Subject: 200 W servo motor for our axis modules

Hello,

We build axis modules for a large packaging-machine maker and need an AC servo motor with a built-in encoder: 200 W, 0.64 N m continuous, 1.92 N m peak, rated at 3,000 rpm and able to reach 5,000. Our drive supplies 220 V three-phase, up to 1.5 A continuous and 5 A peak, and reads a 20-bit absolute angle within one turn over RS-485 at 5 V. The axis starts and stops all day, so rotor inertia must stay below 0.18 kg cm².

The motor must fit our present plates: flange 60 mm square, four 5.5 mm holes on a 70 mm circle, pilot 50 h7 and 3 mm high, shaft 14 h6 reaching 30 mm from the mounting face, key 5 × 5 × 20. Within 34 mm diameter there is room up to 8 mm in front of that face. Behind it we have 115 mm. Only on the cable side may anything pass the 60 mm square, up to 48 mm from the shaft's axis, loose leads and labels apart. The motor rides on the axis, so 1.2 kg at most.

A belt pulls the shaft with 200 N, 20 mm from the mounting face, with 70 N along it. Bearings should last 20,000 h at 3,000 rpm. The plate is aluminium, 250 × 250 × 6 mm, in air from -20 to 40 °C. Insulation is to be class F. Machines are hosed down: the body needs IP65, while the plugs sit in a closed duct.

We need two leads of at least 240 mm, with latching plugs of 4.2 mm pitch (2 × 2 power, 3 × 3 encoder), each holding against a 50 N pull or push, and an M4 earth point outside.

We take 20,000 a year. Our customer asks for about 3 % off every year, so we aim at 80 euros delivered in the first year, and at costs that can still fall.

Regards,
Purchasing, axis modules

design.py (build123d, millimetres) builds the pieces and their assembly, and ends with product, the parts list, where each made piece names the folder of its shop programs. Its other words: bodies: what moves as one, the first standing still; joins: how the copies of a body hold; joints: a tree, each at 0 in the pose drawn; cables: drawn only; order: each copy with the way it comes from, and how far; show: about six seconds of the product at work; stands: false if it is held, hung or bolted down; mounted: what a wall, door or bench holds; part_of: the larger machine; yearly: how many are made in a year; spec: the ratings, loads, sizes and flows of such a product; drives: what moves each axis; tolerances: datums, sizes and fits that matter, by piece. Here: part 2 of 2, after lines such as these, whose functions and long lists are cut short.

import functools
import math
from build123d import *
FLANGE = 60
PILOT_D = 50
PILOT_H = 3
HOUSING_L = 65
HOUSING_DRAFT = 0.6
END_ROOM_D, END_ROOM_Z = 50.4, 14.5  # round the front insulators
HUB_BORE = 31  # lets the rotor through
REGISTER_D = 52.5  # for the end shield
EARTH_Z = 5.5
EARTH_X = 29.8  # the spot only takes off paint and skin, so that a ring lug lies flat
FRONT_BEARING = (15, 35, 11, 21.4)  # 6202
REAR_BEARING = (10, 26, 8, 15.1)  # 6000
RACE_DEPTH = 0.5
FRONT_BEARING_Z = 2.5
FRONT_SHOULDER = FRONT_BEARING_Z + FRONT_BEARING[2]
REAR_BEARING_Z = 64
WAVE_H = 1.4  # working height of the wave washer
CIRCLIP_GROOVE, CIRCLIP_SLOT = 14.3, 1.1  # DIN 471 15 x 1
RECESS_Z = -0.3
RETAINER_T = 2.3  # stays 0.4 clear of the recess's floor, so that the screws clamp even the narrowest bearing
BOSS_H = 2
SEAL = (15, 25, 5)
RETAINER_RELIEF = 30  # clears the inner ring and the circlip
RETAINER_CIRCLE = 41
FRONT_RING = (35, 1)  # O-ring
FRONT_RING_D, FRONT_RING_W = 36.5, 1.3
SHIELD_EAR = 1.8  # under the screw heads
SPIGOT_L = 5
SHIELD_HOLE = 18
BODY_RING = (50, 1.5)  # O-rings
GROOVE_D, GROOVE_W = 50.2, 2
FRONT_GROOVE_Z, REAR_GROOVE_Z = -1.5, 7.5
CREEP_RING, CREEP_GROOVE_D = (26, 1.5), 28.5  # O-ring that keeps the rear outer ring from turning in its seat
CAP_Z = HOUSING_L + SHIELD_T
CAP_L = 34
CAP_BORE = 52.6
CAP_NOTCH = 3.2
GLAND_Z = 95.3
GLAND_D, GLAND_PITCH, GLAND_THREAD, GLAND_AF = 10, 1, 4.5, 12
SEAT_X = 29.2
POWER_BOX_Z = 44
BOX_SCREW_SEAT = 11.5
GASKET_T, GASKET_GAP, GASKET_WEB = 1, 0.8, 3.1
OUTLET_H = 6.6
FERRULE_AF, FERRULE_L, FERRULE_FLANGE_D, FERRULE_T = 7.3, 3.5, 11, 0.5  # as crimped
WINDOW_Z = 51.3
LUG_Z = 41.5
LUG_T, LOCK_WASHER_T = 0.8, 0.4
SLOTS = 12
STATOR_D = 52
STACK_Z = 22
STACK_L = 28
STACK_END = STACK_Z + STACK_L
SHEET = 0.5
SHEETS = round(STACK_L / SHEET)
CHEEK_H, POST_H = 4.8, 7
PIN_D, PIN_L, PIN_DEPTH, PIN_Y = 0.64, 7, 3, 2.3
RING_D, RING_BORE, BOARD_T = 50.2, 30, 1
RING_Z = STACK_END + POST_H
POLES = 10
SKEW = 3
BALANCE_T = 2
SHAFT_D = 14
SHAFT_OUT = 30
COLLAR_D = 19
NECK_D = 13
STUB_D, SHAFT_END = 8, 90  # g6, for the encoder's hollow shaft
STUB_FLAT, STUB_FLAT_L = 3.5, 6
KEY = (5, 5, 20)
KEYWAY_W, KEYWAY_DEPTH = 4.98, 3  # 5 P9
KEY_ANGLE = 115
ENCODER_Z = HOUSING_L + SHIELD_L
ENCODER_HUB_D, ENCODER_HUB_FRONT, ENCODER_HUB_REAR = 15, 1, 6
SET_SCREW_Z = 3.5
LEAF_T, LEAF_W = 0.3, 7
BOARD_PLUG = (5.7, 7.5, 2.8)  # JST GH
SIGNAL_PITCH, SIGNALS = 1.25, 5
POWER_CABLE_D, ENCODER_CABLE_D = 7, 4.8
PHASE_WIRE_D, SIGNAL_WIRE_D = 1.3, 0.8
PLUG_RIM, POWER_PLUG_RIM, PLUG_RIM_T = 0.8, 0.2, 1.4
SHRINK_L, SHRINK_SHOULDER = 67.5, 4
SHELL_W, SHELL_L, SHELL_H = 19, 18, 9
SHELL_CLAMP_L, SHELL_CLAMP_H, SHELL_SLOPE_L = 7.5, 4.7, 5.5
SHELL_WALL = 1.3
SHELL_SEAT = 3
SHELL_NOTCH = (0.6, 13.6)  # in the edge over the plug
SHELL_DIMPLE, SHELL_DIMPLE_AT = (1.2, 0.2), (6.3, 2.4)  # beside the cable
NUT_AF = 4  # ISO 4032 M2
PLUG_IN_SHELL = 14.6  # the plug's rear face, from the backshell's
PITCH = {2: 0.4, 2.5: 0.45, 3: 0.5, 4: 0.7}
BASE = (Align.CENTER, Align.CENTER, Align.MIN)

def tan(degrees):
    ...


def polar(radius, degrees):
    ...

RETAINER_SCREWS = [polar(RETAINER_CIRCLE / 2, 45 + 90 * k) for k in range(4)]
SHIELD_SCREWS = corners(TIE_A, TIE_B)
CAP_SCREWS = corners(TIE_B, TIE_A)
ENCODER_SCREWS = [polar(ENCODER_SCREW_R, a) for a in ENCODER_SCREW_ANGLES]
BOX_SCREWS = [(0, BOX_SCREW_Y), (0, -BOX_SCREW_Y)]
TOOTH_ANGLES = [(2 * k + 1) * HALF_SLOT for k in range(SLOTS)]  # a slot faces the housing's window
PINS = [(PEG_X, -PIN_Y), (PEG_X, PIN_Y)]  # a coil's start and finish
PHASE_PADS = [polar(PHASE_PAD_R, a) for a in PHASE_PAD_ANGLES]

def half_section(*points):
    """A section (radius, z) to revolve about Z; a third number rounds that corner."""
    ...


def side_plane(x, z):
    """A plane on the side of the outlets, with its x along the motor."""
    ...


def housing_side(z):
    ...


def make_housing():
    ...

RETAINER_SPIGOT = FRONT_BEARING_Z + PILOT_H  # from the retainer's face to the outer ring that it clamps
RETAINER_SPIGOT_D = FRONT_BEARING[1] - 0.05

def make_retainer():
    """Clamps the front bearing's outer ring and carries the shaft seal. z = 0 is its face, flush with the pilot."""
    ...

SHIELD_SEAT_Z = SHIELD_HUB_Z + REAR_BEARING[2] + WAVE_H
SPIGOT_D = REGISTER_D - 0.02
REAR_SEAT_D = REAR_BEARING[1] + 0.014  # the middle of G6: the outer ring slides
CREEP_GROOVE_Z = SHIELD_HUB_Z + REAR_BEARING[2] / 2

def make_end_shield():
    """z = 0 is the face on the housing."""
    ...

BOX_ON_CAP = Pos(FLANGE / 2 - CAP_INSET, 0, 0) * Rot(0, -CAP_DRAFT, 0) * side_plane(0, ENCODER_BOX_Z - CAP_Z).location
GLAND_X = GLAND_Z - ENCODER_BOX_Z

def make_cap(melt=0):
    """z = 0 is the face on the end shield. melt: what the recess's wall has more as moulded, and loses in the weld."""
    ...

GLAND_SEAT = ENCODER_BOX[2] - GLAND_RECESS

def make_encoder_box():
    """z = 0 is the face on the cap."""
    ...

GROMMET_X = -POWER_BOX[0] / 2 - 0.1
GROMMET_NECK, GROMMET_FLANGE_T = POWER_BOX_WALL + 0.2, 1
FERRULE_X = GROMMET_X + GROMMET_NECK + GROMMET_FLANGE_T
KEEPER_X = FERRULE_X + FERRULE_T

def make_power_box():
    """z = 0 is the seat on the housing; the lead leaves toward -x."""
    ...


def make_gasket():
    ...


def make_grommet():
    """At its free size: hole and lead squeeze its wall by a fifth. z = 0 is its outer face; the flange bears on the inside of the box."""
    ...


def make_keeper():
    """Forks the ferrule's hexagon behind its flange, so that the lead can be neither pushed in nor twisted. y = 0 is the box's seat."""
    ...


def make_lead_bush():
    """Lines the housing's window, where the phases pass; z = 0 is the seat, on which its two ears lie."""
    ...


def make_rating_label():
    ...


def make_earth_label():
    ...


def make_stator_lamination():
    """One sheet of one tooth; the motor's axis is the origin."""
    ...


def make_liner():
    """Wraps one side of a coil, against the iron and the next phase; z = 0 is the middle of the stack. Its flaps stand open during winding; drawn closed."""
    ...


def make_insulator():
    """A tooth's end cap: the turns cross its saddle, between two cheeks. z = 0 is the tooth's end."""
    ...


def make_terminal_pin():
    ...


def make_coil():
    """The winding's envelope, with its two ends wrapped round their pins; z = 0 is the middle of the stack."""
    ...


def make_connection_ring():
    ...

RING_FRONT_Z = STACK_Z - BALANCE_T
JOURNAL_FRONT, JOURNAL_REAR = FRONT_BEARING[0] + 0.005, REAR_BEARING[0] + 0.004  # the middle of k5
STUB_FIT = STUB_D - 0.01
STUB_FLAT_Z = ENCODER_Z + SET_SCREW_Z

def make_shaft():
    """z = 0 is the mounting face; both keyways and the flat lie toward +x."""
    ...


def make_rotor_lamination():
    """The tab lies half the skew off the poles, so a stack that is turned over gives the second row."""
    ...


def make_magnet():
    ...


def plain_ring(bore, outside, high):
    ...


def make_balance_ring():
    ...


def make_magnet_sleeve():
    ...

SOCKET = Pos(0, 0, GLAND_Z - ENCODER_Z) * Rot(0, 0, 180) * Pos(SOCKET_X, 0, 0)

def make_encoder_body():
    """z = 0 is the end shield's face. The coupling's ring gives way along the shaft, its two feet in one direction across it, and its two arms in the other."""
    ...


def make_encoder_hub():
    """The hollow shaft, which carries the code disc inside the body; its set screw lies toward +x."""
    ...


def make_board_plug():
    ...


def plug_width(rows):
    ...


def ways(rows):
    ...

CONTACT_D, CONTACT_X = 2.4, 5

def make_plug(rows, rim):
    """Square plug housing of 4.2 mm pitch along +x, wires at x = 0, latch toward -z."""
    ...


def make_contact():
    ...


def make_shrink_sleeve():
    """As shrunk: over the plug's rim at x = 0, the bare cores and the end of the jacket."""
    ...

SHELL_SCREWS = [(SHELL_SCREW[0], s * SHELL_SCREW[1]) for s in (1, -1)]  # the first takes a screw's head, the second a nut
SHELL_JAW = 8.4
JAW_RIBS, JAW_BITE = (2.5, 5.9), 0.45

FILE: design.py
def make_backshell():
    """One of two like halves, parted at z = 0; the cable comes in at x = 0."""
    knee = SHELL_CLAMP_L + SHELL_SLOPE_L
    with BuildPart() as half:
        with BuildSketch():
            RectangleRounded(SHELL_L, SHELL_W, 0.6, align=(Align.MIN, Align.CENTER))
        extrude(amount=SHELL_H, taper=0.6)
        with BuildSketch(Plane.XZ):
            Polygon((0, SHELL_CLAMP_H), (SHELL_CLAMP_L, SHELL_CLAMP_H), (knee, SHELL_H), (0, SHELL_H), align=None)
        extrude(amount=SHELL_W, both=True, mode=Mode.SUBTRACT)
        add(backshell_room(), mode=Mode.SUBTRACT)
        with BuildSketch(Plane.XY.offset(SHELL_SEAT)):
            with Locations(SHELL_SCREWS[0]):
                Circle(2.15)
            with Locations(SHELL_SCREWS[1]):
                RegularPolygon(NUT_AF / 2, 6, major_radius=False)  # the nut is pushed in, and can't turn
        extrude(amount=2, mode=Mode.SUBTRACT)
        with BuildSketch(Plane.XY.offset(plug_width(3) / 2)):
            with Locations((SHELL_L, 0)):
                Rectangle(2 * SHELL_NOTCH[0], SHELL_NOTCH[1])
        extrude(amount=SHELL_H, mode=Mode.SUBTRACT)
        with BuildSketch(Plane.YZ):
            with Locations([(s * SHELL_DIMPLE_AT[0], SHELL_DIMPLE_AT[1]) for s in (1, -1)]):
                Circle(SHELL_DIMPLE[0] / 2)
        extrude(amount=SHELL_DIMPLE[1], mode=Mode.SUBTRACT)
    return half.part


def backshell_room():
    """The cable's jaw, the room for the cores and the plug's rim, the window round the plug, and the screw holes."""
    plug = plug_width(3) / 2 + 0.1
    start, end, high = SHELL_CLAMP_L + 0.5, PLUG_IN_SHELL + PLUG_RIM_T + 0.1, plug + PLUG_RIM
    with BuildPart() as room:
        with BuildSketch():
            with Locations((start, 0)):
                RectangleRounded(end - start, SHELL_W - 2 * SHELL_WALL, 0.4, align=(Align.MIN, Align.CENTER))
        extrude(amount=high, taper=0.6)
        with BuildSketch(Plane.XZ):
            Polygon((start, SHELL_CLAMP_H - SHELL_WALL), (start + SHELL_SLOPE_L + 0.3, high), (start, high), align=None)
        extrude(amount=SHELL_W, both=True, mode=Mode.SUBTRACT)
        for x0, x1, wide, tall in ((-1, start + 1, SHELL_JAW / 2, ENCODER_CABLE_D / 2 - 0.03), (end - 1, SHELL_L + 1, plug, plug)):
            with BuildSketch():
                with Locations(((x0 + x1) / 2, 0)):
                    Rectangle(x1 - x0, 2 * (wide + tall * tan(2)))
            extrude(amount=tall, taper=2)
        # two ribs bite the jacket, and two more stop the plug's rim when it is pushed home
        with Locations([(x, 0, ENCODER_CABLE_D / 2 - JAW_BITE) for x in JAW_RIBS]):
            Box(1, SHELL_JAW + 1, 1, align=BASE, mode=Mode.SUBTRACT)
        with BuildSketch():
            with Locations([(PLUG_IN_SHELL - 0.15, s * SHELL_W / 2) for s in (1, -1)]):
                Rectangle(1, SHELL_W - 2 * plug + 1, align=(Align.MAX, Align.CENTER))
        extrude(amount=high, taper=-0.6, mode=Mode.SUBTRACT)
        with Locations(SHELL_SCREWS):
            Cylinder(1.1, SHELL_SEAT, align=BASE)
    return room.part


# ======================================================================== standard parts


def shank(d, length):
    tip = 0.12 * d
    return [(0, -length), (d / 2 - tip, -length), (d / 2, tip - length)]


def socket_screw(section, key, top, deep):
    with BuildPart() as screw:
        revolve(section, Axis.Z)
        with BuildSketch(Plane.XY.offset(top)):
            RegularPolygon(key / 2, 6, major_radius=False)
        extrude(amount=-deep, mode=Mode.SUBTRACT)
    return screw.part


def make_cap_screw(d, length):
    """ISO 4762."""
    head, key = {2: (3.8, 1.5), 2.5: (4.5, 2), 3: (5.5, 2.5)}[d]
    return socket_screw(half_section(*shank(d, length), (d / 2, 0), (head / 2, 0), (head / 2, 0.9 * d), (head / 2 - 0.08 * d, d), (0, d)), key, d, 0.55 * d)


def make_countersunk_screw():
    """ISO 10642 M2.5 x 8."""
    return socket_screw(half_section(*shank(2.5, 8), (1.25, -1.55), (2.8, 0), (0, 0)), 1.5, 0, 1.1)


def make_earth_screw():
    """M4 x 6 with an extra-low head, for the machine's earth lug; it comes with the motor."""
    return socket_screw(half_section(*shank(4, 6), (2, 0), (4.6, 0), (4.6, 0.9), (4.3, 1.2), (0, 1.2)), 2.5, 1.2, 2)


def make_set_screw():
    """ISO 4026 M3 x 4."""
    return socket_screw(half_section(*shank(3, 4), (1.5, 0), (0, 0)), 1.5, 0, 1.5)


def make_pan_screw(d, length):
    """ISO 7045."""
    head, high = {2: (4, 1.6), 3: (5.6, 2.4)}[d]
    with BuildPart() as screw:
        revolve(half_section(*shank(d, length), (d / 2, 0), (head / 2, 0), (head / 2, 0.5 * high), (0.4 * head, 0.82 * high), (0.27 * head, high), (0, high)), Axis.Z)
        with BuildSketch(Plane.XY.offset(high)):
            Rectangle(0.55 * head, 0.12 * head)
            Rectangle(0.12 * head, 0.55 * head)
        extrude(amount=-0.55 * high, mode=Mode.SUBTRACT)
    return screw.part


def hexagon(across, low, high, bore, edge):
    """A chamfered hexagon from z = low to high."""
    with BuildPart() as nut:
        with BuildSketch(Plane.XY.offset(low)):
            RegularPolygon(across / 2, 6, major_radius=False)
        extrude(amount=high - low)
        far = across * 0.6
        revolve(half_section((bore / 2, low), (across / 2 - 0.05, low), (far, low + edge), (far, high - edge), (across / 2 - 0.05, high), (bore / 2, high)), Axis.Z, mode=Mode.INTERSECT)
    return nut.part


def make_nut():
    """ISO 4032 M2."""
    return hexagon(NUT_AF, 0, 1.6, 2, 0.25)


def ball_row(bore, outside, width, land, play=0):
    """The room that the balls sweep."""
    return Pos(0, 0, width / 2) * Torus((bore + outside) / 4, (bore + outside) / 4 - land / 2 + RACE_DEPTH + play, mode=Mode.PRIVATE)


def make_inner_ring(bore, outside, width, land):
    with BuildPart() as ring:
        add(plain_ring(bore, land, width))
        add(ball_row(bore, outside, width, land, play=0.01), mode=Mode.SUBTRACT)
    return ring.part


def make_outer_ring(bore, outside, width, land):
    """With the balls and both seals."""
    r, rim = outside / 2, outside / 2 - 0.14 * (outside - bore)
    with BuildPart() as ring:
        revolve(half_section((land / 2 + 0.05, 0.3), (rim, 0.3), (rim, 0), (r, 0, 0.4), (r, width, 0.4), (rim, width), (rim, width - 0.3), (land / 2 + 0.05, width - 0.3)), Axis.Z)
        add(ball_row(bore, outside, width, land))
    return ring.part


def make_wave_washer():
    thick = 0.3
    wave = (WAVE_H - thick) / 2
    edge = lambda r: Edge.make_spline([(*polar(r, a), wave + wave * math.cos(math.radians(3 * a))) for a in range(0, 360, 10)], periodic=True)
    with BuildPart() as washer:
        extrude(Face.make_surface_from_curves(edge(21.4 / 2), edge(25.6 / 2)), amount=thick, dir=(0, 0, 1))
    return washer.part


def make_circlip():
    """DIN 471 15 x 1."""
    inner, lug, back, gap, wide, hole = CIRCLIP_GROOVE / 2, 3.6, 2.2, 3.3, 3.4, 1.7
    across = (gap + wide) / 2
    with BuildPart() as ring:
        with BuildSketch() as flat:
            with Locations((0, 0.2 * back)):
                Circle(inner + 0.8 * back)
            with Locations((-across, -0.6 * inner), (across, -0.6 * inner)):
                Rectangle(wide, inner + lug, align=(Align.CENTER, Align.MAX))
            Circle(inner + lug, mode=Mode.INTERSECT)
            Circle(inner, mode=Mode.SUBTRACT)
            Rectangle(gap, inner + 2 * lug, align=(Align.CENTER, Align.MAX), mode=Mode.SUBTRACT)
            fillet(flat.vertices(), 0.15 * back)
            down = math.sqrt((inner + lug - hole) ** 2 - across**2)
            with Locations((-across, -down), (across, -down)):
                Circle(hole / 2, mode=Mode.SUBTRACT)
        extrude(amount=1)
    return ring.part


def make_shaft_seal():
    """Its closed back lies on z = 0; the open side with the garter spring faces +z."""
    r, h, w = SEAL[0] / 2, (SEAL[1] - SEAL[0]) / 2, SEAL[2]
    case = [(0.93, 0), (1, 0.1), (1, 0.9), (0.96, 1), (0.76, 1), (0.72, 0.95), (0.72, 0.28)]
    lip = [(0.3, 0.28), (0.25, 0.42), (0.3, 0.56), (0.3, 0.76), (0.36, 0.8), (0.36, 0.88), (0.3, 0.95), (0.23, 0.95), (0, 0.72), (0.205, 0.28), (0.22, 0)]
    with BuildPart() as seal:
        with BuildSketch(Plane.XZ):
            with BuildLine():
                Polyline(*[(r + a * h, b * w) for a, b in case], *[(r + a * w, b * w) for a, b in lip], close=True)
            make_face()
            with Locations((r + 0.34 * w, 0.66 * w)):
                Circle(0.07 * w)
        revolve(axis=Axis.Z)
    return seal.part


def make_o_ring(bore, cord):
    with BuildPart() as ring:
        Torus((bore + cord) / 2, cord / 2)
    return ring.part


def make_key():
    """DIN 6885, one end round; the square end lies at x = 0."""
    wide, high, long = KEY
    with BuildPart() as key:
        with BuildSketch():
            SlotOverall(2 * long, wide)
            Rectangle(long, wide, align=(Align.MIN, Align.CENTER), mode=Mode.INTERSECT)
        extrude(amount=high)
        chamfer(key.edges().group_by(Axis.Z)[-1], 0.3)
    return key.part


GLAND_H = 6.5
GLAND_SEAL_D, GLAND_SQUEEZE = 7.4, 0.7


def make_gland_body():
    """z = 0 is the face on the box."""
    with BuildPart() as body:
        add(hexagon(GLAND_AF, 1.3, 3.1, GLAND_SEAL_D, 0.4))
        revolve(half_section((ENCODER_CABLE_D / 2 + 0.3, -GLAND_THREAD), (GLAND_D / 2 - 0.5, -GLAND_THREAD), (GLAND_D / 2, 0.5 - GLAND_THREAD), (GLAND_D / 2, 0), (GLAND_AF / 2 - 0.2, 0), (GLAND_AF / 2 - 0.2, 1.3),
                             (GLAND_D / 2 - 0.5, 1.3), (GLAND_D / 2 - 0.5, GLAND_H - 1), (GLAND_SEAL_D / 2, GLAND_H - 1), (GLAND_SEAL_D / 2, 0), (ENCODER_CABLE_D / 2 + 0.3, 0)), Axis.Z)
    return body.part


def make_gland_nut():
    with BuildPart() as nut:
        add(hexagon(GLAND_AF, 3.6, GLAND_H, ENCODER_CABLE_D + 0.8, 0.8))
        Cylinder(GLAND_D / 2 - 0.5, GLAND_H - 1, align=BASE, mode=Mode.SUBTRACT)
    return nut.part


def make_gland_seal():
    """At its free length."""
    return plain_ring(ENCODER_CABLE_D, GLAND_SEAL_D, GLAND_H - 1 + GLAND_SQUEEZE)


LUG_REACH, LUG_BARREL = 4.5, 4


def make_lug():
    """M3 ring tongue; its barrel stands upright, toward +x."""
    with BuildPart() as lug:
        with BuildSketch():
            Circle(2.8)
            Rectangle(LUG_REACH, 2.2, align=(Align.MIN, Align.CENTER))
            Circle(1.6, mode=Mode.SUBTRACT)
        extrude(amount=LUG_T)
        with Locations((LUG_REACH, 0)):
            Cylinder(1.3, LUG_BARREL, align=BASE)
        with Locations((LUG_REACH, 0, 1.2)):
            Cylinder(0.75, LUG_BARREL, align=BASE, mode=Mode.SUBTRACT)
    return lug.part


def make_lock_washer():
    """DIN 6797 A 3.2, pressed flat."""
    with BuildPart() as washer:
        with BuildSketch():
            Circle(3)
            Circle(1.6, mode=Mode.SUBTRACT)
            with PolarLocations(3, 6):
                Rectangle(1.4, 1, mode=Mode.SUBTRACT)
        extrude(amount=LOCK_WASHER_T)
    return washer.part


def make_ferrule():
    """Crimped to a hexagon on the jacket. Its flange is wider than the box's hole, and takes a pull on the lead to the wall and a push to the keeper."""
    with BuildPart() as ferrule:
        Cylinder(FERRULE_FLANGE_D / 2, FERRULE_T, align=BASE)
        with BuildSketch():
            RegularPolygon(FERRULE_AF / 2, 6, major_radius=False)
        extrude(amount=FERRULE_L)
        with BuildSketch():
            RegularPolygon(FERRULE_AF / 2 - FERRULE_T, 6, major_radius=False)
        extrude(amount=FERRULE_L, mode=Mode.SUBTRACT)
    return ferrule.part


# ======================================================================== places

MOTOR = Plane(origin=(0, 0, FLANGE / 2), x_dir=(-1, 0, 0), z_dir=(0, 1, 0)).location
ROTOR = MOTOR * Rot(0, 0, KEY_ANGLE)
OVER = Rot(180, 0, 0)
BOX = MOTOR * side_plane(SEAT_X, POWER_BOX_Z).location
OUTLET = BOX * Pos(GROMMET_X, 0, OUTLET_H) * Rot(0, 90, 0)
LUG = MOTOR * side_plane(SEAT_X, LUG_Z).location
CAP_BOX = MOTOR * Pos(0, 0, CAP_Z) * BOX_ON_CAP
GLAND = CAP_BOX * Pos(GLAND_X, 0, GLAND_SEAT)
ENCODER = MOTOR * Pos(0, 0, ENCODER_Z)
POWER_PLUG = Pos(129.5, 79.3, 7.1) * Rot(0, 0, 56) * Rot(115, 0, 0)
SHELL = Pos(79.4, -39.4, 6) * Rot(0, 0, 34) * Rot(0, -16, 0) * Rot(-6, 0, 0)
ENCODER_PLUG = SHELL * Pos(PLUG_IN_SHELL, 0, 0)
TEETH = [MOTOR * Rot(0, 0, angle) for angle in TOOTH_ANGLES]
MAGNET_PLACES = [Pos(0, 0, STACK_Z + row * STACK_L / 2) * Rot(0, 0, 360 / POLES * k + SKEW * (0.5 - row)) for row in (0, 1) for k in range(POLES)]
SIGNAL_WAYS = [ways(3)[k] for k in (6, 7, 0, 1, 8)]  # 5 V, 0 V, data +, data -, shield


def on_side(turn, z):
    """On the housing's drafted side that looks toward that angle."""
    return MOTOR * Rot(0, 0, turn) * Pos(housing_side(z), 0, z) * Rot(0, -HOUSING_DRAFT, 0) * side_plane(0, 0).location


if __name__ == "__main__":
    stator_sheet, rotor_sheet, insulator, coil, magnet = make_stator_lamination(), make_rotor_lamination(), make_insulator(), make_coil(), make_magnet()
    balance_ring, body_ring, label, backshell, contact = make_balance_ring(), make_o_ring(*BODY_RING), make_rating_label(), make_backshell(), make_contact()
    retainer_screw, shield_screw, cap_screw, encoder_screw, box_screw = make_countersunk_screw(), make_cap_screw(3, 10), make_cap_screw(3, 35), make_cap_screw(2.5, 5), make_cap_screw(2, 14)
    shell_screw, shell_nut, liner, terminal_pin = make_pan_screw(2, 8), make_nut(), make_liner(), make_terminal_pin()
    rotor_sheets = [Pos(0, 0, STACK_Z + i * SHEET) if i < SHEETS / 2 else Pos(0, 0, STACK_Z + (i + 1) * SHEET) * OVER for i in range(SHEETS)]
    assembly = Compound(children=[
        MOTOR * make_housing(),  # Housing-1
        MOTOR * Pos(0, 0, -PILOT_H) * make_retainer(),  # Bearing retainer-1
        *[MOTOR * Pos(x, y, -PILOT_H) * OVER * retainer_screw for x, y in RETAINER_SCREWS],  # Retainer screw, thread lock
        MOTOR * Pos(0, 0, SEAL[2] - PILOT_H - BOSS_H) * OVER * make_shaft_seal(),  # Shaft seal-1
        MOTOR * Pos(0, 0, RECESS_Z + FRONT_RING_W / 2) * make_o_ring(*FRONT_RING),  # Retainer O-ring-1
        MOTOR * Pos(0, 0, FRONT_BEARING_Z) * make_outer_ring(*FRONT_BEARING),  # Front bearing outer ring-1
        MOTOR * Pos(0, 0, REAR_BEARING_Z) * make_outer_ring(*REAR_BEARING),  # Rear bearing outer ring-1
        MOTOR * Pos(0, 0, REAR_BEARING_Z + REAR_BEARING[2]) * make_wave_washer(),  # Wave washer-1
        *[tooth * Pos(0, 0, STACK_Z + i * SHEET) * stator_sheet for tooth in TEETH for i in range(SHEETS)],  # Stator lamination
        *[tooth * end * insulator for tooth in TEETH for end in (Pos(0, 0, STACK_Z) * OVER, Pos(0, 0, STACK_END))],  # Tooth insulator
        *[tooth * Pos(x, y, STACK_END + CHEEK_H - PIN_DEPTH) * terminal_pin for tooth in TEETH for x, y in PINS],  # Terminal pin
        *[tooth * Pos(0, 0, STACK_Z + STACK_L / 2) * side * liner for tooth in TEETH for side in (Pos(), OVER)],  # Slot liner
        *[tooth * Pos(0, 0, STACK_Z + STACK_L / 2) * coil for tooth in TEETH],  # Stator coil
        MOTOR * Pos(0, 0, RING_Z) * make_connection_ring(),  # Connection ring-1
        ROTOR * make_shaft(),  # Shaft-1
        ROTOR * side_plane(SHAFT_D / 2 - KEYWAY_DEPTH, -SHAFT_OUT).location * make_key(),  # Key-1
        *[ROTOR * place * rotor_sheet for place in rotor_sheets],  # Rotor lamination
        *[ROTOR * place * magnet for place in MAGNET_PLACES],  # Rotor magnet
        *[ROTOR * Pos(0, 0, z) * balance_ring for z in (RING_FRONT_Z, STACK_END)],  # Balance ring
        ROTOR * Pos(0, 0, STACK_Z - BALANCE_T / 2) * make_magnet_sleeve(),  # Magnet sleeve-1
        ROTOR * Pos(0, 0, FRONT_BEARING_Z) * make_inner_ring(*FRONT_BEARING),  # Front bearing inner ring-1
        ROTOR * Pos(0, 0, REAR_BEARING_Z) * make_inner_ring(*REAR_BEARING),  # Rear bearing inner ring-1
        ROTOR * Pos(0, 0, FRONT_BEARING_Z - 1) * make_circlip(),  # Circlip-1
        ROTOR * Pos(0, 0, ENCODER_Z) * make_encoder_hub(),  # Encoder hub-1
        ROTOR * side_plane(STUB_FLAT + 4, STUB_FLAT_Z).location * make_set_screw(),  # Hub set screw, thread lock-1
        MOTOR * Pos(0, 0, HOUSING_L) * make_end_shield(),  # End shield-1
        *[MOTOR * Pos(0, 0, HOUSING_L + z) * body_ring for z in (FRONT_GROOVE_Z, REAR_GROOVE_Z)],  # Body O-ring
        MOTOR * Pos(0, 0, HOUSING_L + CREEP_GROOVE_Z) * make_o_ring(*CREEP_RING),  # Bearing O-ring-1
        *[MOTOR * Pos(x, y, HOUSING_L + SHIELD_EAR) * shield_screw for x, y in SHIELD_SCREWS],  # Shield screw, thread lock
        ENCODER * make_encoder_body(),  # Encoder body-1
        *[ENCODER * Pos(x, y, LEAF_T) * encoder_screw for x, y in ENCODER_SCREWS],  # Encoder screw, thread lock
        ENCODER * SOCKET * make_board_plug(),  # Board plug-1
        MOTOR * Pos(0, 0, CAP_Z) * make_cap(),  # Encoder cap-1
        *[MOTOR * Pos(x, y, CAP_Z + CAP_L - CAP_NOTCH) * cap_screw for x, y in CAP_SCREWS],  # Cap screw, thread lock
        CAP_BOX * make_encoder_box(),  # Encoder outlet box-1
        GLAND * make_gland_body(),  # Gland body-1
        GLAND * Pos(0, 0, -GLAND_SQUEEZE / 2) * make_gland_seal(),  # Gland seal-1
        GLAND * Rot(0, 0, 20) * make_gland_nut(),  # Gland nut-1
        BOX * make_power_box(),  # Power outlet box-1
        BOX * Pos(0, 0, (GASKET_GAP - GASKET_T) / 2) * make_gasket(),  # Box gasket-1
        *[BOX * Pos(x, y, BOX_SCREW_SEAT) * box_screw for x, y in BOX_SCREWS],  # Box screw, thread lock
        BOX * Pos(WINDOW_Z - POWER_BOX_Z, 0, 0) * make_lead_bush(),  # Lead bush-1
        OUTLET * make_grommet(),  # Cable grommet-1
        OUTLET * Pos(0, 0, GROMMET_NECK + GROMMET_FLANGE_T) * make_ferrule(),  # Cable ferrule-1
        BOX * Plane.YZ.offset(KEEPER_X).location * make_keeper(),  # Lead keeper-1
        LUG * make_lug(),  # Earth lug-1
        LUG * Pos(0, 0, LUG_T) * make_lock_washer(),  # Lock washer-1
        LUG * Pos(0, 0, LUG_T + LOCK_WASHER_T) * make_pan_screw(3, 4),  # Lug screw-1
        MOTOR * side_plane(EARTH_X, EARTH_Z).location * make_earth_screw(),  # Earth screw-1
        on_side(180, 32.5) * label,  # Rating label-1
        on_side(90, 33.3) * label,  # Approvals label-1
        on_side(0, 15) * make_earth_label(),  # Earth label-1
        POWER_PLUG * make_plug(2, POWER_PLUG_RIM),  # Power plug-1
        *[POWER_PLUG * Pos(0, y, z) * contact for y, z in ways(2)],  # Power contact
        POWER_PLUG * make_shrink_sleeve(),  # Shrink sleeve-1
        ENCODER_PLUG * make_plug(3, PLUG_RIM),  # Encoder plug-1
        *[ENCODER_PLUG * Pos(0, y, z) * contact for y, z in SIGNAL_WAYS],  # Signal contact
        *[SHELL * turn * backshell for turn in (Pos(), OVER)],  # Backshell half
        *[SHELL * turn * Pos(*SHELL_SCREWS[0], SHELL_SEAT) * shell_screw for turn in (Pos(), OVER)],  # Backshell screw
        *[SHELL * turn * Pos(*SHELL_SCREWS[1], SHELL_SEAT) * shell_nut for turn in (OVER, Pos())],  # Backshell nut
    ])


# ======================================================================== product


def copies(name, count):
    return [f"{name}-{k + 1}" for k in range(count)]


def point(place, *at):
    return [round(v, 3) for v in (place * Pos(*at)).position]


def way(place, *along):
    return [round(v, 4) for v in (place * Pos(Vector(*along).normalized())).position - place.position]


def station(place, at, along):
    """A point of a cable, and its heading there."""
    return ["stator", point(place, *at), way(place, *along)]


def lying(before, points, after):
    """A lead that lies loose between two stations: at each point it heads from the last one to the next."""
    run = [Vector(p) for p in (before[1], *points, after[1])]
    heading = lambda a, b, c: (b - a).normalized() * (c - b).length + (c - b).normalized() * (b - a).length
    return [before, *[station(Pos(), b, heading(a, b, c)) for a, b, c in zip(run, run[1:], run[2:])], after]


def cable(d, finish, *stations):
    return {"d": d, "finish": finish, "through": list(stations)}


def put(*names, way=None, travel=None):
    return {"put": list(names), **({"from": way, "travel": travel} if way else {})}


def made(folder, material, finish, **more):
    return {"folder": folder, "material": material, "finish": finish, **more}


def bought(name, material, finish, grams, **more):
    return {"bought": name, "material": material, "finish": finish, "grams": grams, **more}


def male_thread(d, pitch, length):
    return [{"male": True, "d": d, "pitch": pitch, "from": [0, 0, 0], "to": [0, 0, -length]}]


FRONT, REAR, SIDE, UP = way(MOTOR, 0, 0, -1), way(MOTOR, 0, 0, 1), way(MOTOR, 1, 0, 0), way(MOTOR, 0, 1, 0)
STATOR_SHEETS, ROTOR_SHEETS = copies("Stator lamination", SLOTS * SHEETS), copies("Rotor lamination", SHEETS)
STACKS = [STATOR_SHEETS[k * SHEETS:(k + 1) * SHEETS] for k in range(SLOTS)]
INSULATORS, COILS, MAGNETS = copies("Tooth insulator", 2 * SLOTS), copies("Stator coil", SLOTS), copies("Rotor magnet", 2 * POLES)
LINERS, TERMINALS = copies("Slot liner", 2 * SLOTS), copies("Terminal pin", 2 * SLOTS)
POWER_CONTACTS, SIGNAL_CONTACTS = copies("Power contact", 4), copies("Signal contact", SIGNALS)
GLAND_NAME = "low brass cable gland M10 x 1, with O-ring, cable 4 to 5.5 mm, IP68"  # the O-ring lies in its flange and is drawn as part of the body
POWER_PLUG_NAME = "4-way latching plug, 4.2 mm pitch, with crimp contacts, 600 V 9 A"
ENCODER_PLUG_NAME = "9-way latching plug, 4.2 mm pitch, with gold-plated crimp contacts"
# C3 leaves the balls free when the k5 journals and the warm rotor have widened the inner rings
FRONT_BEARING_NAME = "sealed deep groove ball bearing 6202, 15 x 35 x 11, clearance C3"
REAR_BEARING_NAME = "sealed deep groove ball bearing 6000, 10 x 26 x 8, clearance C3"
ENCODER_NAME = "absolute optical encoder unit 35 mm, 20 bits a turn, RS-485, 5 V 0.15 A, 6000 rpm, to 115 C, with own bearings, 8 mm hollow shaft, leaf-spring coupling on 40 and 5-way socket"

# Supply rails, both from the separate drive, which also holds the current limit, the fuses and the stop circuit:
#   220 V three-phase PWM, 1.3 A rated, 4.5 A peak: power plug, power lead (4 x 0.5 mm2), connection ring, terminal pins, four coils a phase, star point.
#       The earth core ends on the lug inside the power box; its loop lets the box lie aside while the lug is screwed on.
#   5 V, 0.2 A: encoder plug, encoder lead (two pairs of 0.14 mm2 and a shield), board plug, encoder unit, which answers on the RS-485 pair
#       with the angle and its temperature. The cores run half round it, so that the cap lifts off with the gland shut. There is no brake and no fan.
OUTLET_X = SEAT_X + OUTLET_H
JACKET_END = POWER_BOX_Z + FERRULE_X + FERRULE_L
SHRINK_JACKET = -27  # where the jacket ends inside the sleeve
POWER_LEAD = [(-35.3, 8.7, 29.6), (-33.8, -5.7, 28.5), (-31.3, -18.7, 26.5), (-26.3, -34.3, 23.5), (-17.9, -48.7, 20), (-5.6, -59.8, 16.5), (7, -64, 14), (21, -62.3, 12), (38.2, -52.7, 10.3),
              (52.9, -37.4, 8.9), (66.2, -18.3, 7.9), (79.1, 3, 7.3)]
ENCODER_LEAD = [(-49.6, 86.2, 27.5), (-49.4, 81.8, 24.4), (-49.8, 65, 17), (-50, 41.2, 10.9), (-49, 16.1, 7.5), (-45, -5.1, 4.5), (-39.3, -23, 3), (-31.3, -40.1, 2.5), (-18.3, -54.8, 2.5), (-2.7, -62.7, 2.5),
                (18.5, -64, 2.5), (40.2, -59.6, 2.5), (60.6, -50.7, 2.6)]
PHASE_COLOURS, SIGNAL_COLOURS = ("red", "white", "black"), ("red", "black", "blue", "white", "grey")
CORE_SPOTS = [(-1.8, 0), (0, 1.8), (0, -1.8), (1.8, 0)]  # U, V, W and earth in the jacket
PAST_LUG = [(-1.2, 2.3), (-0.6, 4), (-0.6, -3.6)]  # where the phases pass the earth lug
IN_WINDOW, IN_NOTCH = (0.6, 2.2, -1.8), (0, 1.4, -1.4)
EARTH_LOOP = [((39.4, -2.5, 44), (0.2, -0.35, 1)), ((40.3, -4, 50.5), (0, 0, 1)), ((40.6, 0, 54.5), (0, 1, 0)), ((40.6, 4, 50.5), (0, 0, -1)), ((38.2, 1.2, 46.2), (-0.8, -0.6, -0.15))]
SIGNAL_SPOTS = [(0, 1.5), (0.9, 0.7), (-1, 0), (0.9, -0.7), (0, -1.5)]
SIGNAL_LANES = [24.4 - 0.9 * k for k in range(SIGNALS)]
GLAND_INNER = -GLAND_THREAD - 1

CABLES = [
    cable(POWER_CABLE_D, "black rubber", station(MOTOR, (OUTLET_X, 0, JACKET_END), (0, 0, -1)),
          *lying(station(OUTLET, (0, 0, -2), (0, 0, -1)), POWER_LEAD, station(POWER_PLUG, (-SHRINK_L, 0, 0), (1, 0, 0))), station(POWER_PLUG, (SHRINK_JACKET, 0, 0), (1, 0, 0))),
    *[cable(PHASE_WIRE_D, f"{colour} plastic", station(MOTOR, (OUTLET_X + dx, dy, JACKET_END), (0, 0, 1)), station(MOTOR, (OUTLET_X + u, v, LUG_Z + 3.5), (0, 0, 1)),
            station(MOTOR, (SEAT_X, window, WINDOW_Z - 0.9), (-1, 0, 0.15)), station(MOTOR, (RING_D / 2, notch, RING_Z - 2.5), (0, 0, 1)),
            station(MOTOR, (x + 3.8, (y + notch) / 2, RING_Z + BOARD_T + 4), (-1, (y - notch) / 6, 0)), station(MOTOR, (x, y, RING_Z + BOARD_T), (0, 0, -1)))
      for colour, (dx, dy), (u, v), window, notch, (x, y) in zip(PHASE_COLOURS, CORE_SPOTS, PAST_LUG, IN_WINDOW, IN_NOTCH, PHASE_PADS)],
    cable(PHASE_WIRE_D, "green plastic", station(MOTOR, (OUTLET_X + CORE_SPOTS[3][0], 0, JACKET_END), (0, 0, 1)), *[station(MOTOR, at, along) for at, along in EARTH_LOOP],
          station(LUG, (LUG_REACH, 0, LUG_BARREL + 1.5), (0, 0, -1)), station(LUG, (LUG_REACH, 0, 1.3), (0, 0, -1))),
    *[cable(PHASE_WIRE_D, f"{colour} plastic", station(POWER_PLUG, (SHRINK_JACKET, y * 0.45, z * 0.45), (1, 0, 0)), station(POWER_PLUG, (-8, y * 0.45, z * 0.45), (1, 0, 0)),
            station(POWER_PLUG, (0, y, z), (1, 0, 0)), station(POWER_PLUG, (CONTACT_X, y, z), (1, 0, 0)))
      for colour, (y, z) in zip((*PHASE_COLOURS, "green"), ways(2))],
    cable(ENCODER_CABLE_D, "black rubber", station(GLAND, (0, 0, GLAND_INNER), (0, 0, 1)),
          *lying(station(GLAND, (0, 0, GLAND_H - 1), (0, 0, 1)), ENCODER_LEAD, station(SHELL, (0, 0, 0), (1, 0, 0))), station(SHELL, (SHELL_CLAMP_L, 0, 0), (1, 0, 0))),
    *[cable(SIGNAL_WIRE_D, f"{colour} plastic", station(GLAND, (dx, -dy, GLAND_INNER), (0, 0, -1)), station(MOTOR, (CAP_BORE / 2 + 0.5, dy + 0.8, GLAND_Z + dx), (-1, 0.3, 0)),
            *[station(MOTOR * Rot(0, 0, angle), (lane, 0, GLAND_Z), (0, 1, 0)) for angle in range(25, 180, 45)],
            *[station(ENCODER * SOCKET, (BOARD_PLUG[0] - deep, (2 - k) * SIGNAL_PITCH, 0), (-1, 0, 0)) for deep in (0, 2)])
      for k, (colour, (dx, dy), lane) in enumerate(zip(SIGNAL_COLOURS, SIGNAL_SPOTS, SIGNAL_LANES))],
    *[cable(SIGNAL_WIRE_D, f"{colour} plastic", station(SHELL, (SHELL_CLAMP_L, y * 0.27, z * 0.27), (1, 0, 0)), station(ENCODER_PLUG, (0, y, z), (1, 0, 0)), station(ENCODER_PLUG, (CONTACT_X, y, z), (1, 0, 0)))
      for colour, (y, z) in zip(SIGNAL_COLOURS, SIGNAL_WAYS)],
]

# Tightening, in N m: retainer screws 0.2, shield screws 0.8, cap screws 0.15, encoder screws 0.4, set screw 0.5, box screws 0.1, lug screw 0.5, gland 1.5.
ORDER = [
    *[{"group": f"tooth {k + 1}", "steps": [put(stack[0]), *[put(sheet, way=REAR, travel=2) for sheet in stack[1:]],
                                           put(INSULATORS[2 * k], way=FRONT, travel=4), put(INSULATORS[2 * k + 1], way=REAR, travel=4), put(*TERMINALS[2 * k:2 * k + 2], way=REAR, travel=7),
                                           put(LINERS[2 * k], way=way(tooth, 0, 1, 0), travel=6), put(LINERS[2 * k + 1], way=way(tooth, 0, -1, 0), travel=6), {"put": [COILS[k]], "in_place": "wound"}]}
      for k, (stack, tooth) in enumerate(zip(STACKS, TEETH))],
    # the teeth are closed round a mandrel and their seams welded, before the ring goes over the pins
    {"group": "wound stator", "steps": [put("@tooth 1"), *[put(f"@tooth {k + 1}", way=REAR, travel=48) for k in range(1, SLOTS)], put("Connection ring-1", way=REAR, travel=10)]},
    {"group": "rotor", "steps": [
        put("Shaft-1"), put("Balance ring-1", way=REAR, travel=70), *[put(sheet, way=REAR, travel=70) for sheet in ROTOR_SHEETS],
        *[put(magnet, way=way(ROTOR * place, 1, 0, 0), travel=8) for magnet, place in zip(MAGNETS, MAGNET_PLACES)],
        put("Balance ring-2", way=REAR, travel=40), put("Magnet sleeve-1", way=REAR, travel=70),
        put("Front bearing inner ring-1", "Front bearing outer ring-1", way=FRONT, travel=46), put("Circlip-1", way=FRONT, travel=35),
        put("Rear bearing inner ring-1", "Rear bearing outer ring-1", way=REAR, travel=25)]},
    {"group": "retainer", "steps": [put("Bearing retainer-1"), put("Shaft seal-1", way=FRONT, travel=8), put("Retainer O-ring-1", way=REAR, travel=6)]},
    {"group": "power outlet", "steps": [put("Power outlet box-1"), put("Cable grommet-1", way=REAR, travel=6),
                                        put("Cable ferrule-1", way=REAR, travel=8), put("Lead keeper-1", way=way(MOTOR, -1, 0, 0), travel=14)]},  # the ferrule is crimped outside, and drawn in by the lead
    {"group": "shield", "steps": [put("End shield-1"), put("Body O-ring-1", way=FRONT, travel=6), put("Body O-ring-2", way=REAR, travel=7), put("Wave washer-1", way=FRONT, travel=15),
                                  put("Bearing O-ring-1", way=FRONT, travel=10)]},
    {"group": "cap", "steps": [put("Encoder cap-1"), put("Encoder outlet box-1", way=way(CAP_BOX, 0, 0, 1), travel=8), put("Gland body-1", "Gland seal-1", "Gland nut-1", way=way(GLAND, 0, 0, 1), travel=10)]},
    {"group": "encoder plug", "steps": [
        put("Backshell half-2"), put("Encoder plug-1", *SIGNAL_CONTACTS, way=way(SHELL, 0, 0, 1), travel=20), put("Backshell half-1", way=way(SHELL, 0, 0, 1), travel=12),
        put("Backshell nut-1", way=way(SHELL, 0, 0, -1), travel=6), put("Backshell screw-1", way=way(SHELL, 0, 0, 1), travel=14),
        put("Backshell nut-2", way=way(SHELL, 0, 0, 1), travel=6), put("Backshell screw-2", way=way(SHELL, 0, 0, -1), travel=14)]},
    {"group": "power plug", "steps": [put("Power plug-1", *POWER_CONTACTS), put("Shrink sleeve-1", way=way(POWER_PLUG, -1, 0, 0), travel=10)]},
    put("Housing-1"), put("@wound stator", way=REAR, travel=55),
    put("Lead bush-1", way=SIDE, travel=6), put("Earth lug-1", way=SIDE, travel=6), put("Lock washer-1", way=SIDE, travel=6), put("Lug screw-1", way=SIDE, travel=8),
    # the phases are drawn through the bush and the ring's notch from the open rear end, and soldered there, in view and before the rotor is in
    put("Box gasket-1", way=SIDE, travel=8), put("@power outlet", way=SIDE, travel=10), put(*copies("Box screw, thread lock", 2), way=SIDE, travel=20),
    put("@rotor", way=FRONT, travel=98), put("@retainer", way=FRONT, travel=36), put(*copies("Retainer screw, thread lock", 4), way=FRONT, travel=12),
    put("@shield", way=REAR, travel=33), put(*copies("Shield screw, thread lock", 4), way=REAR, travel=22),
    # the set screw is tightened last, with the leaf springs at rest; the angle to the magnets is then stored in the unit
    put("Encoder body-1", "Encoder hub-1", way=REAR, travel=18), put(*copies("Encoder screw, thread lock", 2), way=REAR, travel=30), put("Hub set screw, thread lock-1", way=way(ROTOR, 1, 0, 0), travel=25),
    put("Board plug-1", way=way(MOTOR, -1, 0, 0), travel=8), put("@cap", way=REAR, travel=32), put(*copies("Cap screw, thread lock", 4), way=REAR, travel=40),
    put("Earth screw-1", way=SIDE, travel=10), put("Key-1", way=way(ROTOR, 1, 0, 0), travel=6),
    put("Rating label-1", way=way(MOTOR, -1, 0, 0), travel=5), put("Approvals label-1", way=UP, travel=5), put("Earth label-1", way=SIDE, travel=5),
    put("@power plug", way=UP, travel=20), put("@encoder plug", way=UP, travel=25),
]

product = {
    "name": "AC servo motor 200 W with absolute encoder",
    "yearly": 20000,
    "pieces": {
        "Housing": made("housing", "aluminium A380", "#1d1d21 paint"),  # painted before it is machined, so the mounting face, pilot and seats are bright metal
        "Bearing retainer": made("bearing_retainer", "aluminium 6061-T6", "aluminium"),
        "End shield": made("end_shield", "aluminium A380", "#1d1d21 paint"),  # its joint faces are bare too, and earth it to the housing
        "Encoder cap": made("encoder_cap", "PBT-GF30 V0", "#2a2a30 plastic"),
        "Encoder outlet box": made("encoder_outlet_box", "PBT-GF30 V0", "#2a2a30 plastic"),
        "Power outlet box": made("power_outlet_box", "PBT-GF30 V0", "#2a2a30 plastic"),
        "Box gasket": made("box_gasket", "rubber NBR", "black rubber"),
        "Cable grommet": made("cable_grommet", "rubber NBR", "black rubber"),
        "Lead bush": made("lead_bush", "PA6 V0", "#e8e2cc plastic"),
        "Lead keeper": made("lead_keeper", "PBT-GF30 V0", "#2a2a30 plastic"),
        "Stator lamination": made("stator_lamination", "electrical steel M400-50A", "steel"),
        "Tooth insulator": made("tooth_insulator", "PPS-GF40", "#c9b48a plastic"),
        "Connection ring": made("connection_ring", "FR4", "green"),
        "Shaft": made("shaft", "steel C45", "steel"),
        "Rotor lamination": made("rotor_lamination", "electrical steel M400-50A", "steel"),
        "Balance ring": made("balance_ring", "aluminium 5052-H32", "aluminium"),
        "Magnet sleeve": made("magnet_sleeve", "stainless steel 304", "stainless steel"),
        "Backshell half": made("backshell_half", "PA6", "#34343a plastic"),
        "Rating label": made("rating_label", "PET", "#e4e6f2 plastic"),
        "Approvals label": made("rating_label", "PET", "#e4e6f2 plastic"),
        "Earth label": made("earth_label", "PET", "#e4e6f2 plastic"),
        "Stator coil": bought("enamelled copper wire 0.355 mm, grade 2, class H, for inverter duty, 100 turns", "copper", "copper", 7.5),  # the wire is bought, and wound on the tooth; drawn as one body
        "Slot liner": bought("slot insulation tape NMN 0.2 x 33, aramid on polyester film, class F", "PET", "#f1ede0 plastic", 0.16),  # bought on the roll; the winder cuts, creases and folds it
        "Terminal pin": bought("bobbin terminal pin 0.64 x 7, with knurled shank, tinned bronze", "phosphor bronze", "tin", 0.02),
        "Rotor magnet": bought("arc magnet NdFeB N48SH, 6.8 x 3 x 14, nickel-plated", "neodymium", "nickel", 1.84),
        "Front bearing inner ring": {"bought": FRONT_BEARING_NAME, "material": "steel", "finish": "steel"},
        "Front bearing outer ring": {"bought": FRONT_BEARING_NAME, "material": "steel", "finish": "steel"},
        "Rear bearing inner ring": {"bought": REAR_BEARING_NAME, "material": "steel", "finish": "steel"},
        "Rear bearing outer ring": {"bought": REAR_BEARING_NAME, "material": "steel", "finish": "steel"},
        "Wave washer": bought("wave spring washer for bearing 6000, 25.6 x 21.4 x 0.3, 40 N", "spring steel", "bright steel", 0.365, flexible=True),  # free height 3.2
        "Circlip": bought("shaft circlip DIN 471 15 x 1, groove 14.3 x 1.1", "spring steel", "blackened spring steel", 0.718, flexible=True),
        "Shaft seal": bought("rotary shaft seal 15 x 25 x 5, type A, FKM", "rubber FKM", "#3a2c2a rubber", 3.2),
        "Retainer O-ring": {"bought": "ORING 35x1"},
        "Body O-ring": {"bought": "ORING 50x1.5"},
        "Bearing O-ring": {"bought": "ORING 26x1.5"},
        "Key": bought("parallel key DIN6885 C 5 x 5 x 20, steel C45", "steel C45", "steel", 3.8),
        "Encoder body": bought(ENCODER_NAME, "aluminium", "aluminium", 38),
        "Encoder hub": bought(ENCODER_NAME, "stainless steel", "stainless steel", 7,
                              threads=[{"male": False, "d": 3, "pitch": PITCH[3], "from": [ENCODER_HUB_D / 2, 0, SET_SCREW_Z], "to": [STUB_FLAT, 0, SET_SCREW_Z]}]),
        "Board plug": bought("JST GH 5-way plug, with crimp contacts", "PA6", "white plastic", 0.15),
        "Gland body": bought(GLAND_NAME, "brass", "nickel-plated", 4.1, threads=male_thread(GLAND_D, GLAND_PITCH, GLAND_THREAD)),
        "Gland seal": bought(GLAND_NAME, "rubber", "black rubber", 0.15),
        "Gland nut": bought(GLAND_NAME, "brass", "nickel-plated", 1.8),
        "Cable ferrule": bought("flanged ferrule for 7 mm cable, hexagon crimp, tinned brass", "brass", "tin", 0.54),
        "Earth lug": bought("bare ring terminal 0.5 mm2, M3, bent 90 degrees", "copper, tinned", "tin", 0.25),
        "Lock washer": bought("toothed lock washer DIN6797 A 3.2", "spring steel", "zinc steel", 0.05),
        "Power plug": bought(POWER_PLUG_NAME, "PA6", "#2a2a2e plastic", 1.7),
        "Power contact": bought(POWER_PLUG_NAME, "brass", "tin", 0.2),
        "Shrink sleeve": bought("heat-shrink tube 18 mm, 3:1, polyolefin, adhesive-lined", "rubber", "#26262a rubber", 1.8),
        "Encoder plug": bought(ENCODER_PLUG_NAME, "PA6", "#34343a plastic", 3.4),
        "Signal contact": bought(ENCODER_PLUG_NAME, "brass", "gold", 0.2),
        "Retainer screw, thread lock": {"bought": "ISO10642 M2.5x8", "finish": "zinc steel"},
        "Shield screw, thread lock": {"bought": "ISO4762 M3x10", "finish": "zinc steel"},
        "Cap screw, thread lock": {"bought": "ISO4762 M3x35", "finish": "zinc steel"},
        "Encoder screw, thread lock": {"bought": "ISO4762 M2.5x5", "finish": "zinc steel"},
        "Box screw, thread lock": {"bought": "ISO4762 M2x14", "finish": "stainless steel"},
        "Hub set screw, thread lock": {"bought": "ISO4026 M3x4"},
        "Lug screw": {"bought": "ISO7045 M3x4", "finish": "zinc steel"},
        "Earth screw": bought("socket screw with extra-low head M4 x 6", "steel", "zinc steel", 1.1, threads=male_thread(4, PITCH[4], 6)),
        "Backshell screw": {"bought": "ISO7045 M2x8", "finish": "zinc steel"},
        "Backshell nut": {"bought": "ISO4032 M2", "finish": "zinc steel"},
    },
    "bodies": {
        "stator": ["Housing-1"],
        "rotor": ["Shaft-1", "Key-1", *ROTOR_SHEETS, *MAGNETS, "Balance ring-1", "Balance ring-2", "Magnet sleeve-1", "Front bearing inner ring-1", "Rear bearing inner ring-1",
                  "Circlip-1", "Encoder hub-1", "Hub set screw, thread lock-1"],
    },
    "joints": [{"name": "shaft", "type": "hinge", "on": "stator", "moves": "rotor", "at": point(MOTOR, 0, 0, FRONT_SHOULDER), "axis": FRONT}],
    # all twelve coils drive all twenty magnets, with no gearing; one of each is named
    "drives": [{"joint": "shaft", "by": [COILS[0], MAGNETS[0]], "rated": 0.64, "peak": 1.92, "speed": 5000 * 6, "brake": False}],
    "joins": [
        *[[a, b, "press"] for stack in STACKS for a, b in zip(stack, stack[1:])],  # peg in pit, in the die
        *[[a, b, "glue"] for a, b in zip(ROTOR_SHEETS, ROTOR_SHEETS[1:])],  # the sheets' bonding varnish, baked
        *[[STACKS[k - 1][i], STACKS[k][i], "weld"] for k in range(SLOTS) for i in (0, SHEETS - 1)],  # a laser seam runs down each of the twelve joints, through every sheet
        # a bonded shrink fit: the hot housing goes over the welded ring with 0.1 of play, on retaining compound, and grips every sheet as it cools
        *[[stack[i], "Housing-1", "glue"] for stack in STACKS for i in (0, SHEETS // 2)],
        *[[coil, piece, "glue"] for k, coil in enumerate(COILS) for piece in (*INSULATORS[2 * k:2 * k + 2], *LINERS[2 * k:2 * k + 2])],  # impregnating varnish
        *[join for k, pin in enumerate(TERMINALS) for join in ([pin, INSULATORS[k // 2 * 2 + 1], "press"], [pin, COILS[k // 2], "solder"], [pin, "Connection ring-1", "solder"])],
        *[[magnet, ROTOR_SHEETS[(1 if k < POLES else 3) * SHEETS // 4], "glue"] for k, magnet in enumerate(MAGNETS)],  # and to all the other sheets of its row
        [ROTOR_SHEETS[0], "Shaft-1", "glue"], [ROTOR_SHEETS[-1], "Shaft-1", "glue"],  # every sheet is bonded on, and its tab lies in the keyway
        ["Balance ring-1", "Shaft-1", "glue"], ["Balance ring-2", "Shaft-1", "glue"],
        ["Magnet sleeve-1", "Balance ring-1", "glue"], ["Magnet sleeve-1", "Balance ring-2", "glue"],
        ["Front bearing inner ring-1", "Shaft-1", "press"], ["Rear bearing inner ring-1", "Shaft-1", "press"], ["Key-1", "Shaft-1", "press"],
        ["Shaft seal-1", "Bearing retainer-1", "press"],
        ["Lead bush-1", "Housing-1", "glue"], ["Cable grommet-1", "Power outlet box-1", "press"],
        ["Encoder outlet box-1", "Encoder cap-1", "weld"],  # by ultrasound, in a shear joint; drawn as welded, and moulded with its interference
        ["Shrink sleeve-1", "Power plug-1", "press"],  # shrunk on hot, over its own adhesive
        *[[f"{label} label-1", "Housing-1", "glue"] for label in ("Rating", "Approvals", "Earth")],
    ],
    "cables": CABLES,
    "order": ORDER,
    "show": [{"move": {"shaft": 90}, "seconds": 0.8}, {"move": {"shaft": 180}, "seconds": 0.8}, {"move": {"shaft": -180}, "seconds": 1.4}, {"move": {"shaft": 1080}, "seconds": 3, "steady": True}],
    "stands": False,
    "mounted": ["Housing-1"],
    "part_of": "machine axis",
    "tolerances": {  # journals, stub, spigot and rear seat are drawn at the middle of their bands: js5 about the drawn journals is k5
        "Housing": {"general": "ISO 2768-mK", "datums": [[0, FLANGE / 2 - 2, 0], [PILOT_D / 2, 0, -PILOT_H / 2]],
                    "features": [{"at": [PILOT_D / 2, 0, -PILOT_H / 2], "size": "h7"}, {"at": [0, FRONT_BEARING[1] / 2, FRONT_BEARING_Z + 5], "size": "H7", "position": 0.03, "ra": 0.8},
                                 {"at": [0, STATOR_D / 2, STACK_Z + STACK_L / 2], "size": "H7", "position": 0.04}, {"at": [0, REGISTER_D / 2, HOUSING_L - 3], "size": "H7", "position": 0.04},
                                 {"at": [0, FRONT_RING_D / 2, RECESS_Z + FRONT_RING_W / 2], "size": "H8", "ra": 1.6},
                                 {"at": [0, RETAINER_CIRCLE / 2, RECESS_Z], "place": 0.05}, {"at": [0, HUB_BORE / 2 + 1, FRONT_SHOULDER], "place": 0.05},
                                 {"at": [0, END_ROOM_D / 2 + 0.4, STACK_Z], "place": 0.1}, {"at": [0, FLANGE / 2 - 2, HOUSING_L], "place": 0.1}]},
        "Bearing retainer": {"general": "ISO 2768-mK", "datums": [[0, RETAINER_RELIEF / 2 + 1, RETAINER_SPIGOT], [RETAINER_SPIGOT_D / 2, 0, RETAINER_T + 1]],
                             "features": [{"at": [RETAINER_SPIGOT_D / 2, 0, RETAINER_T + 1], "size": "h8"}, {"at": [SEAL[1] / 2, 0, 1], "size": "H8", "position": 0.05, "ra": 1.6},
                                          {"at": [0, RETAINER_CIRCLE / 2, RETAINER_T], "place": 0.05}]},
        "End shield": {"general": "ISO 2768-mK", "datums": [[0, FLANGE / 2 - 2, 0], [SPIGOT_D / 2, 0, 1.5 - SPIGOT_L]],
                       "features": [{"at": [SPIGOT_D / 2, 0, 1.5 - SPIGOT_L], "size": "js7"},
                                    *[{"at": [REAR_SEAT_D / 2, 0, CREEP_GROOVE_Z + s * GROOVE_W], "size": "JS6", "position": 0.03, "ra": 0.8} for s in (1, -1)],
                                    *[{"at": [GROOVE_D / 2, 0, z], "size": "js9"} for z in (FRONT_GROOVE_Z, REAR_GROOVE_Z)], {"at": [CREEP_GROOVE_D / 2, 0, CREEP_GROOVE_Z], "size": "H9"},
                                    {"at": [SHIELD_HOLE / 2 + 2, 0, SHIELD_SEAT_Z], "place": 0.05}]},
        "Shaft": {"general": "ISO 2768-mK", "datums": [[1 - COLLAR_D / 2, 0, FRONT_SHOULDER], [-JOURNAL_FRONT / 2, 0, FRONT_BEARING_Z + 5]],
                  "features": [{"at": [-SHAFT_D / 2, 0, -SHAFT_OUT / 2], "size": "h6", "ra": 0.8}, {"at": [-JOURNAL_FRONT / 2, 0, FRONT_BEARING_Z + 5], "size": "js5", "ra": 0.4},
                               {"at": [-JOURNAL_REAR / 2, 0, REAR_BEARING_Z + 4], "size": "js5", "ra": 0.4}, {"at": [-STUB_FIT / 2, 0, SHAFT_END - 4], "size": "js6", "position": 0.02, "ra": 0.8},
                               {"at": [0.7 - NECK_D / 2, 0, REAR_BEARING_Z], "place": 0.1}]},
    },
    # IP65 is the body's; the two plugs are open, and belong in a cabinet or duct
    "spec": {"grams": 1020, "volts": 220, "watts": 200, "ip": 65, "celsius": [-20, 40], "rpm": 5000, "mates": [["Housing-1", "PCD 70"]],
             "loads": [{"on": "Shaft-1", "newtons": 200, "way": [0, 0, -1], "at": point(MOTOR, 0, 0, -20)},
                       {"on": "Shaft-1", "newtons": 70, "way": FRONT, "at": point(MOTOR, 0, 0, -SHAFT_OUT)}, {"joint": "shaft", "newton_metres": 1.92}]},
}
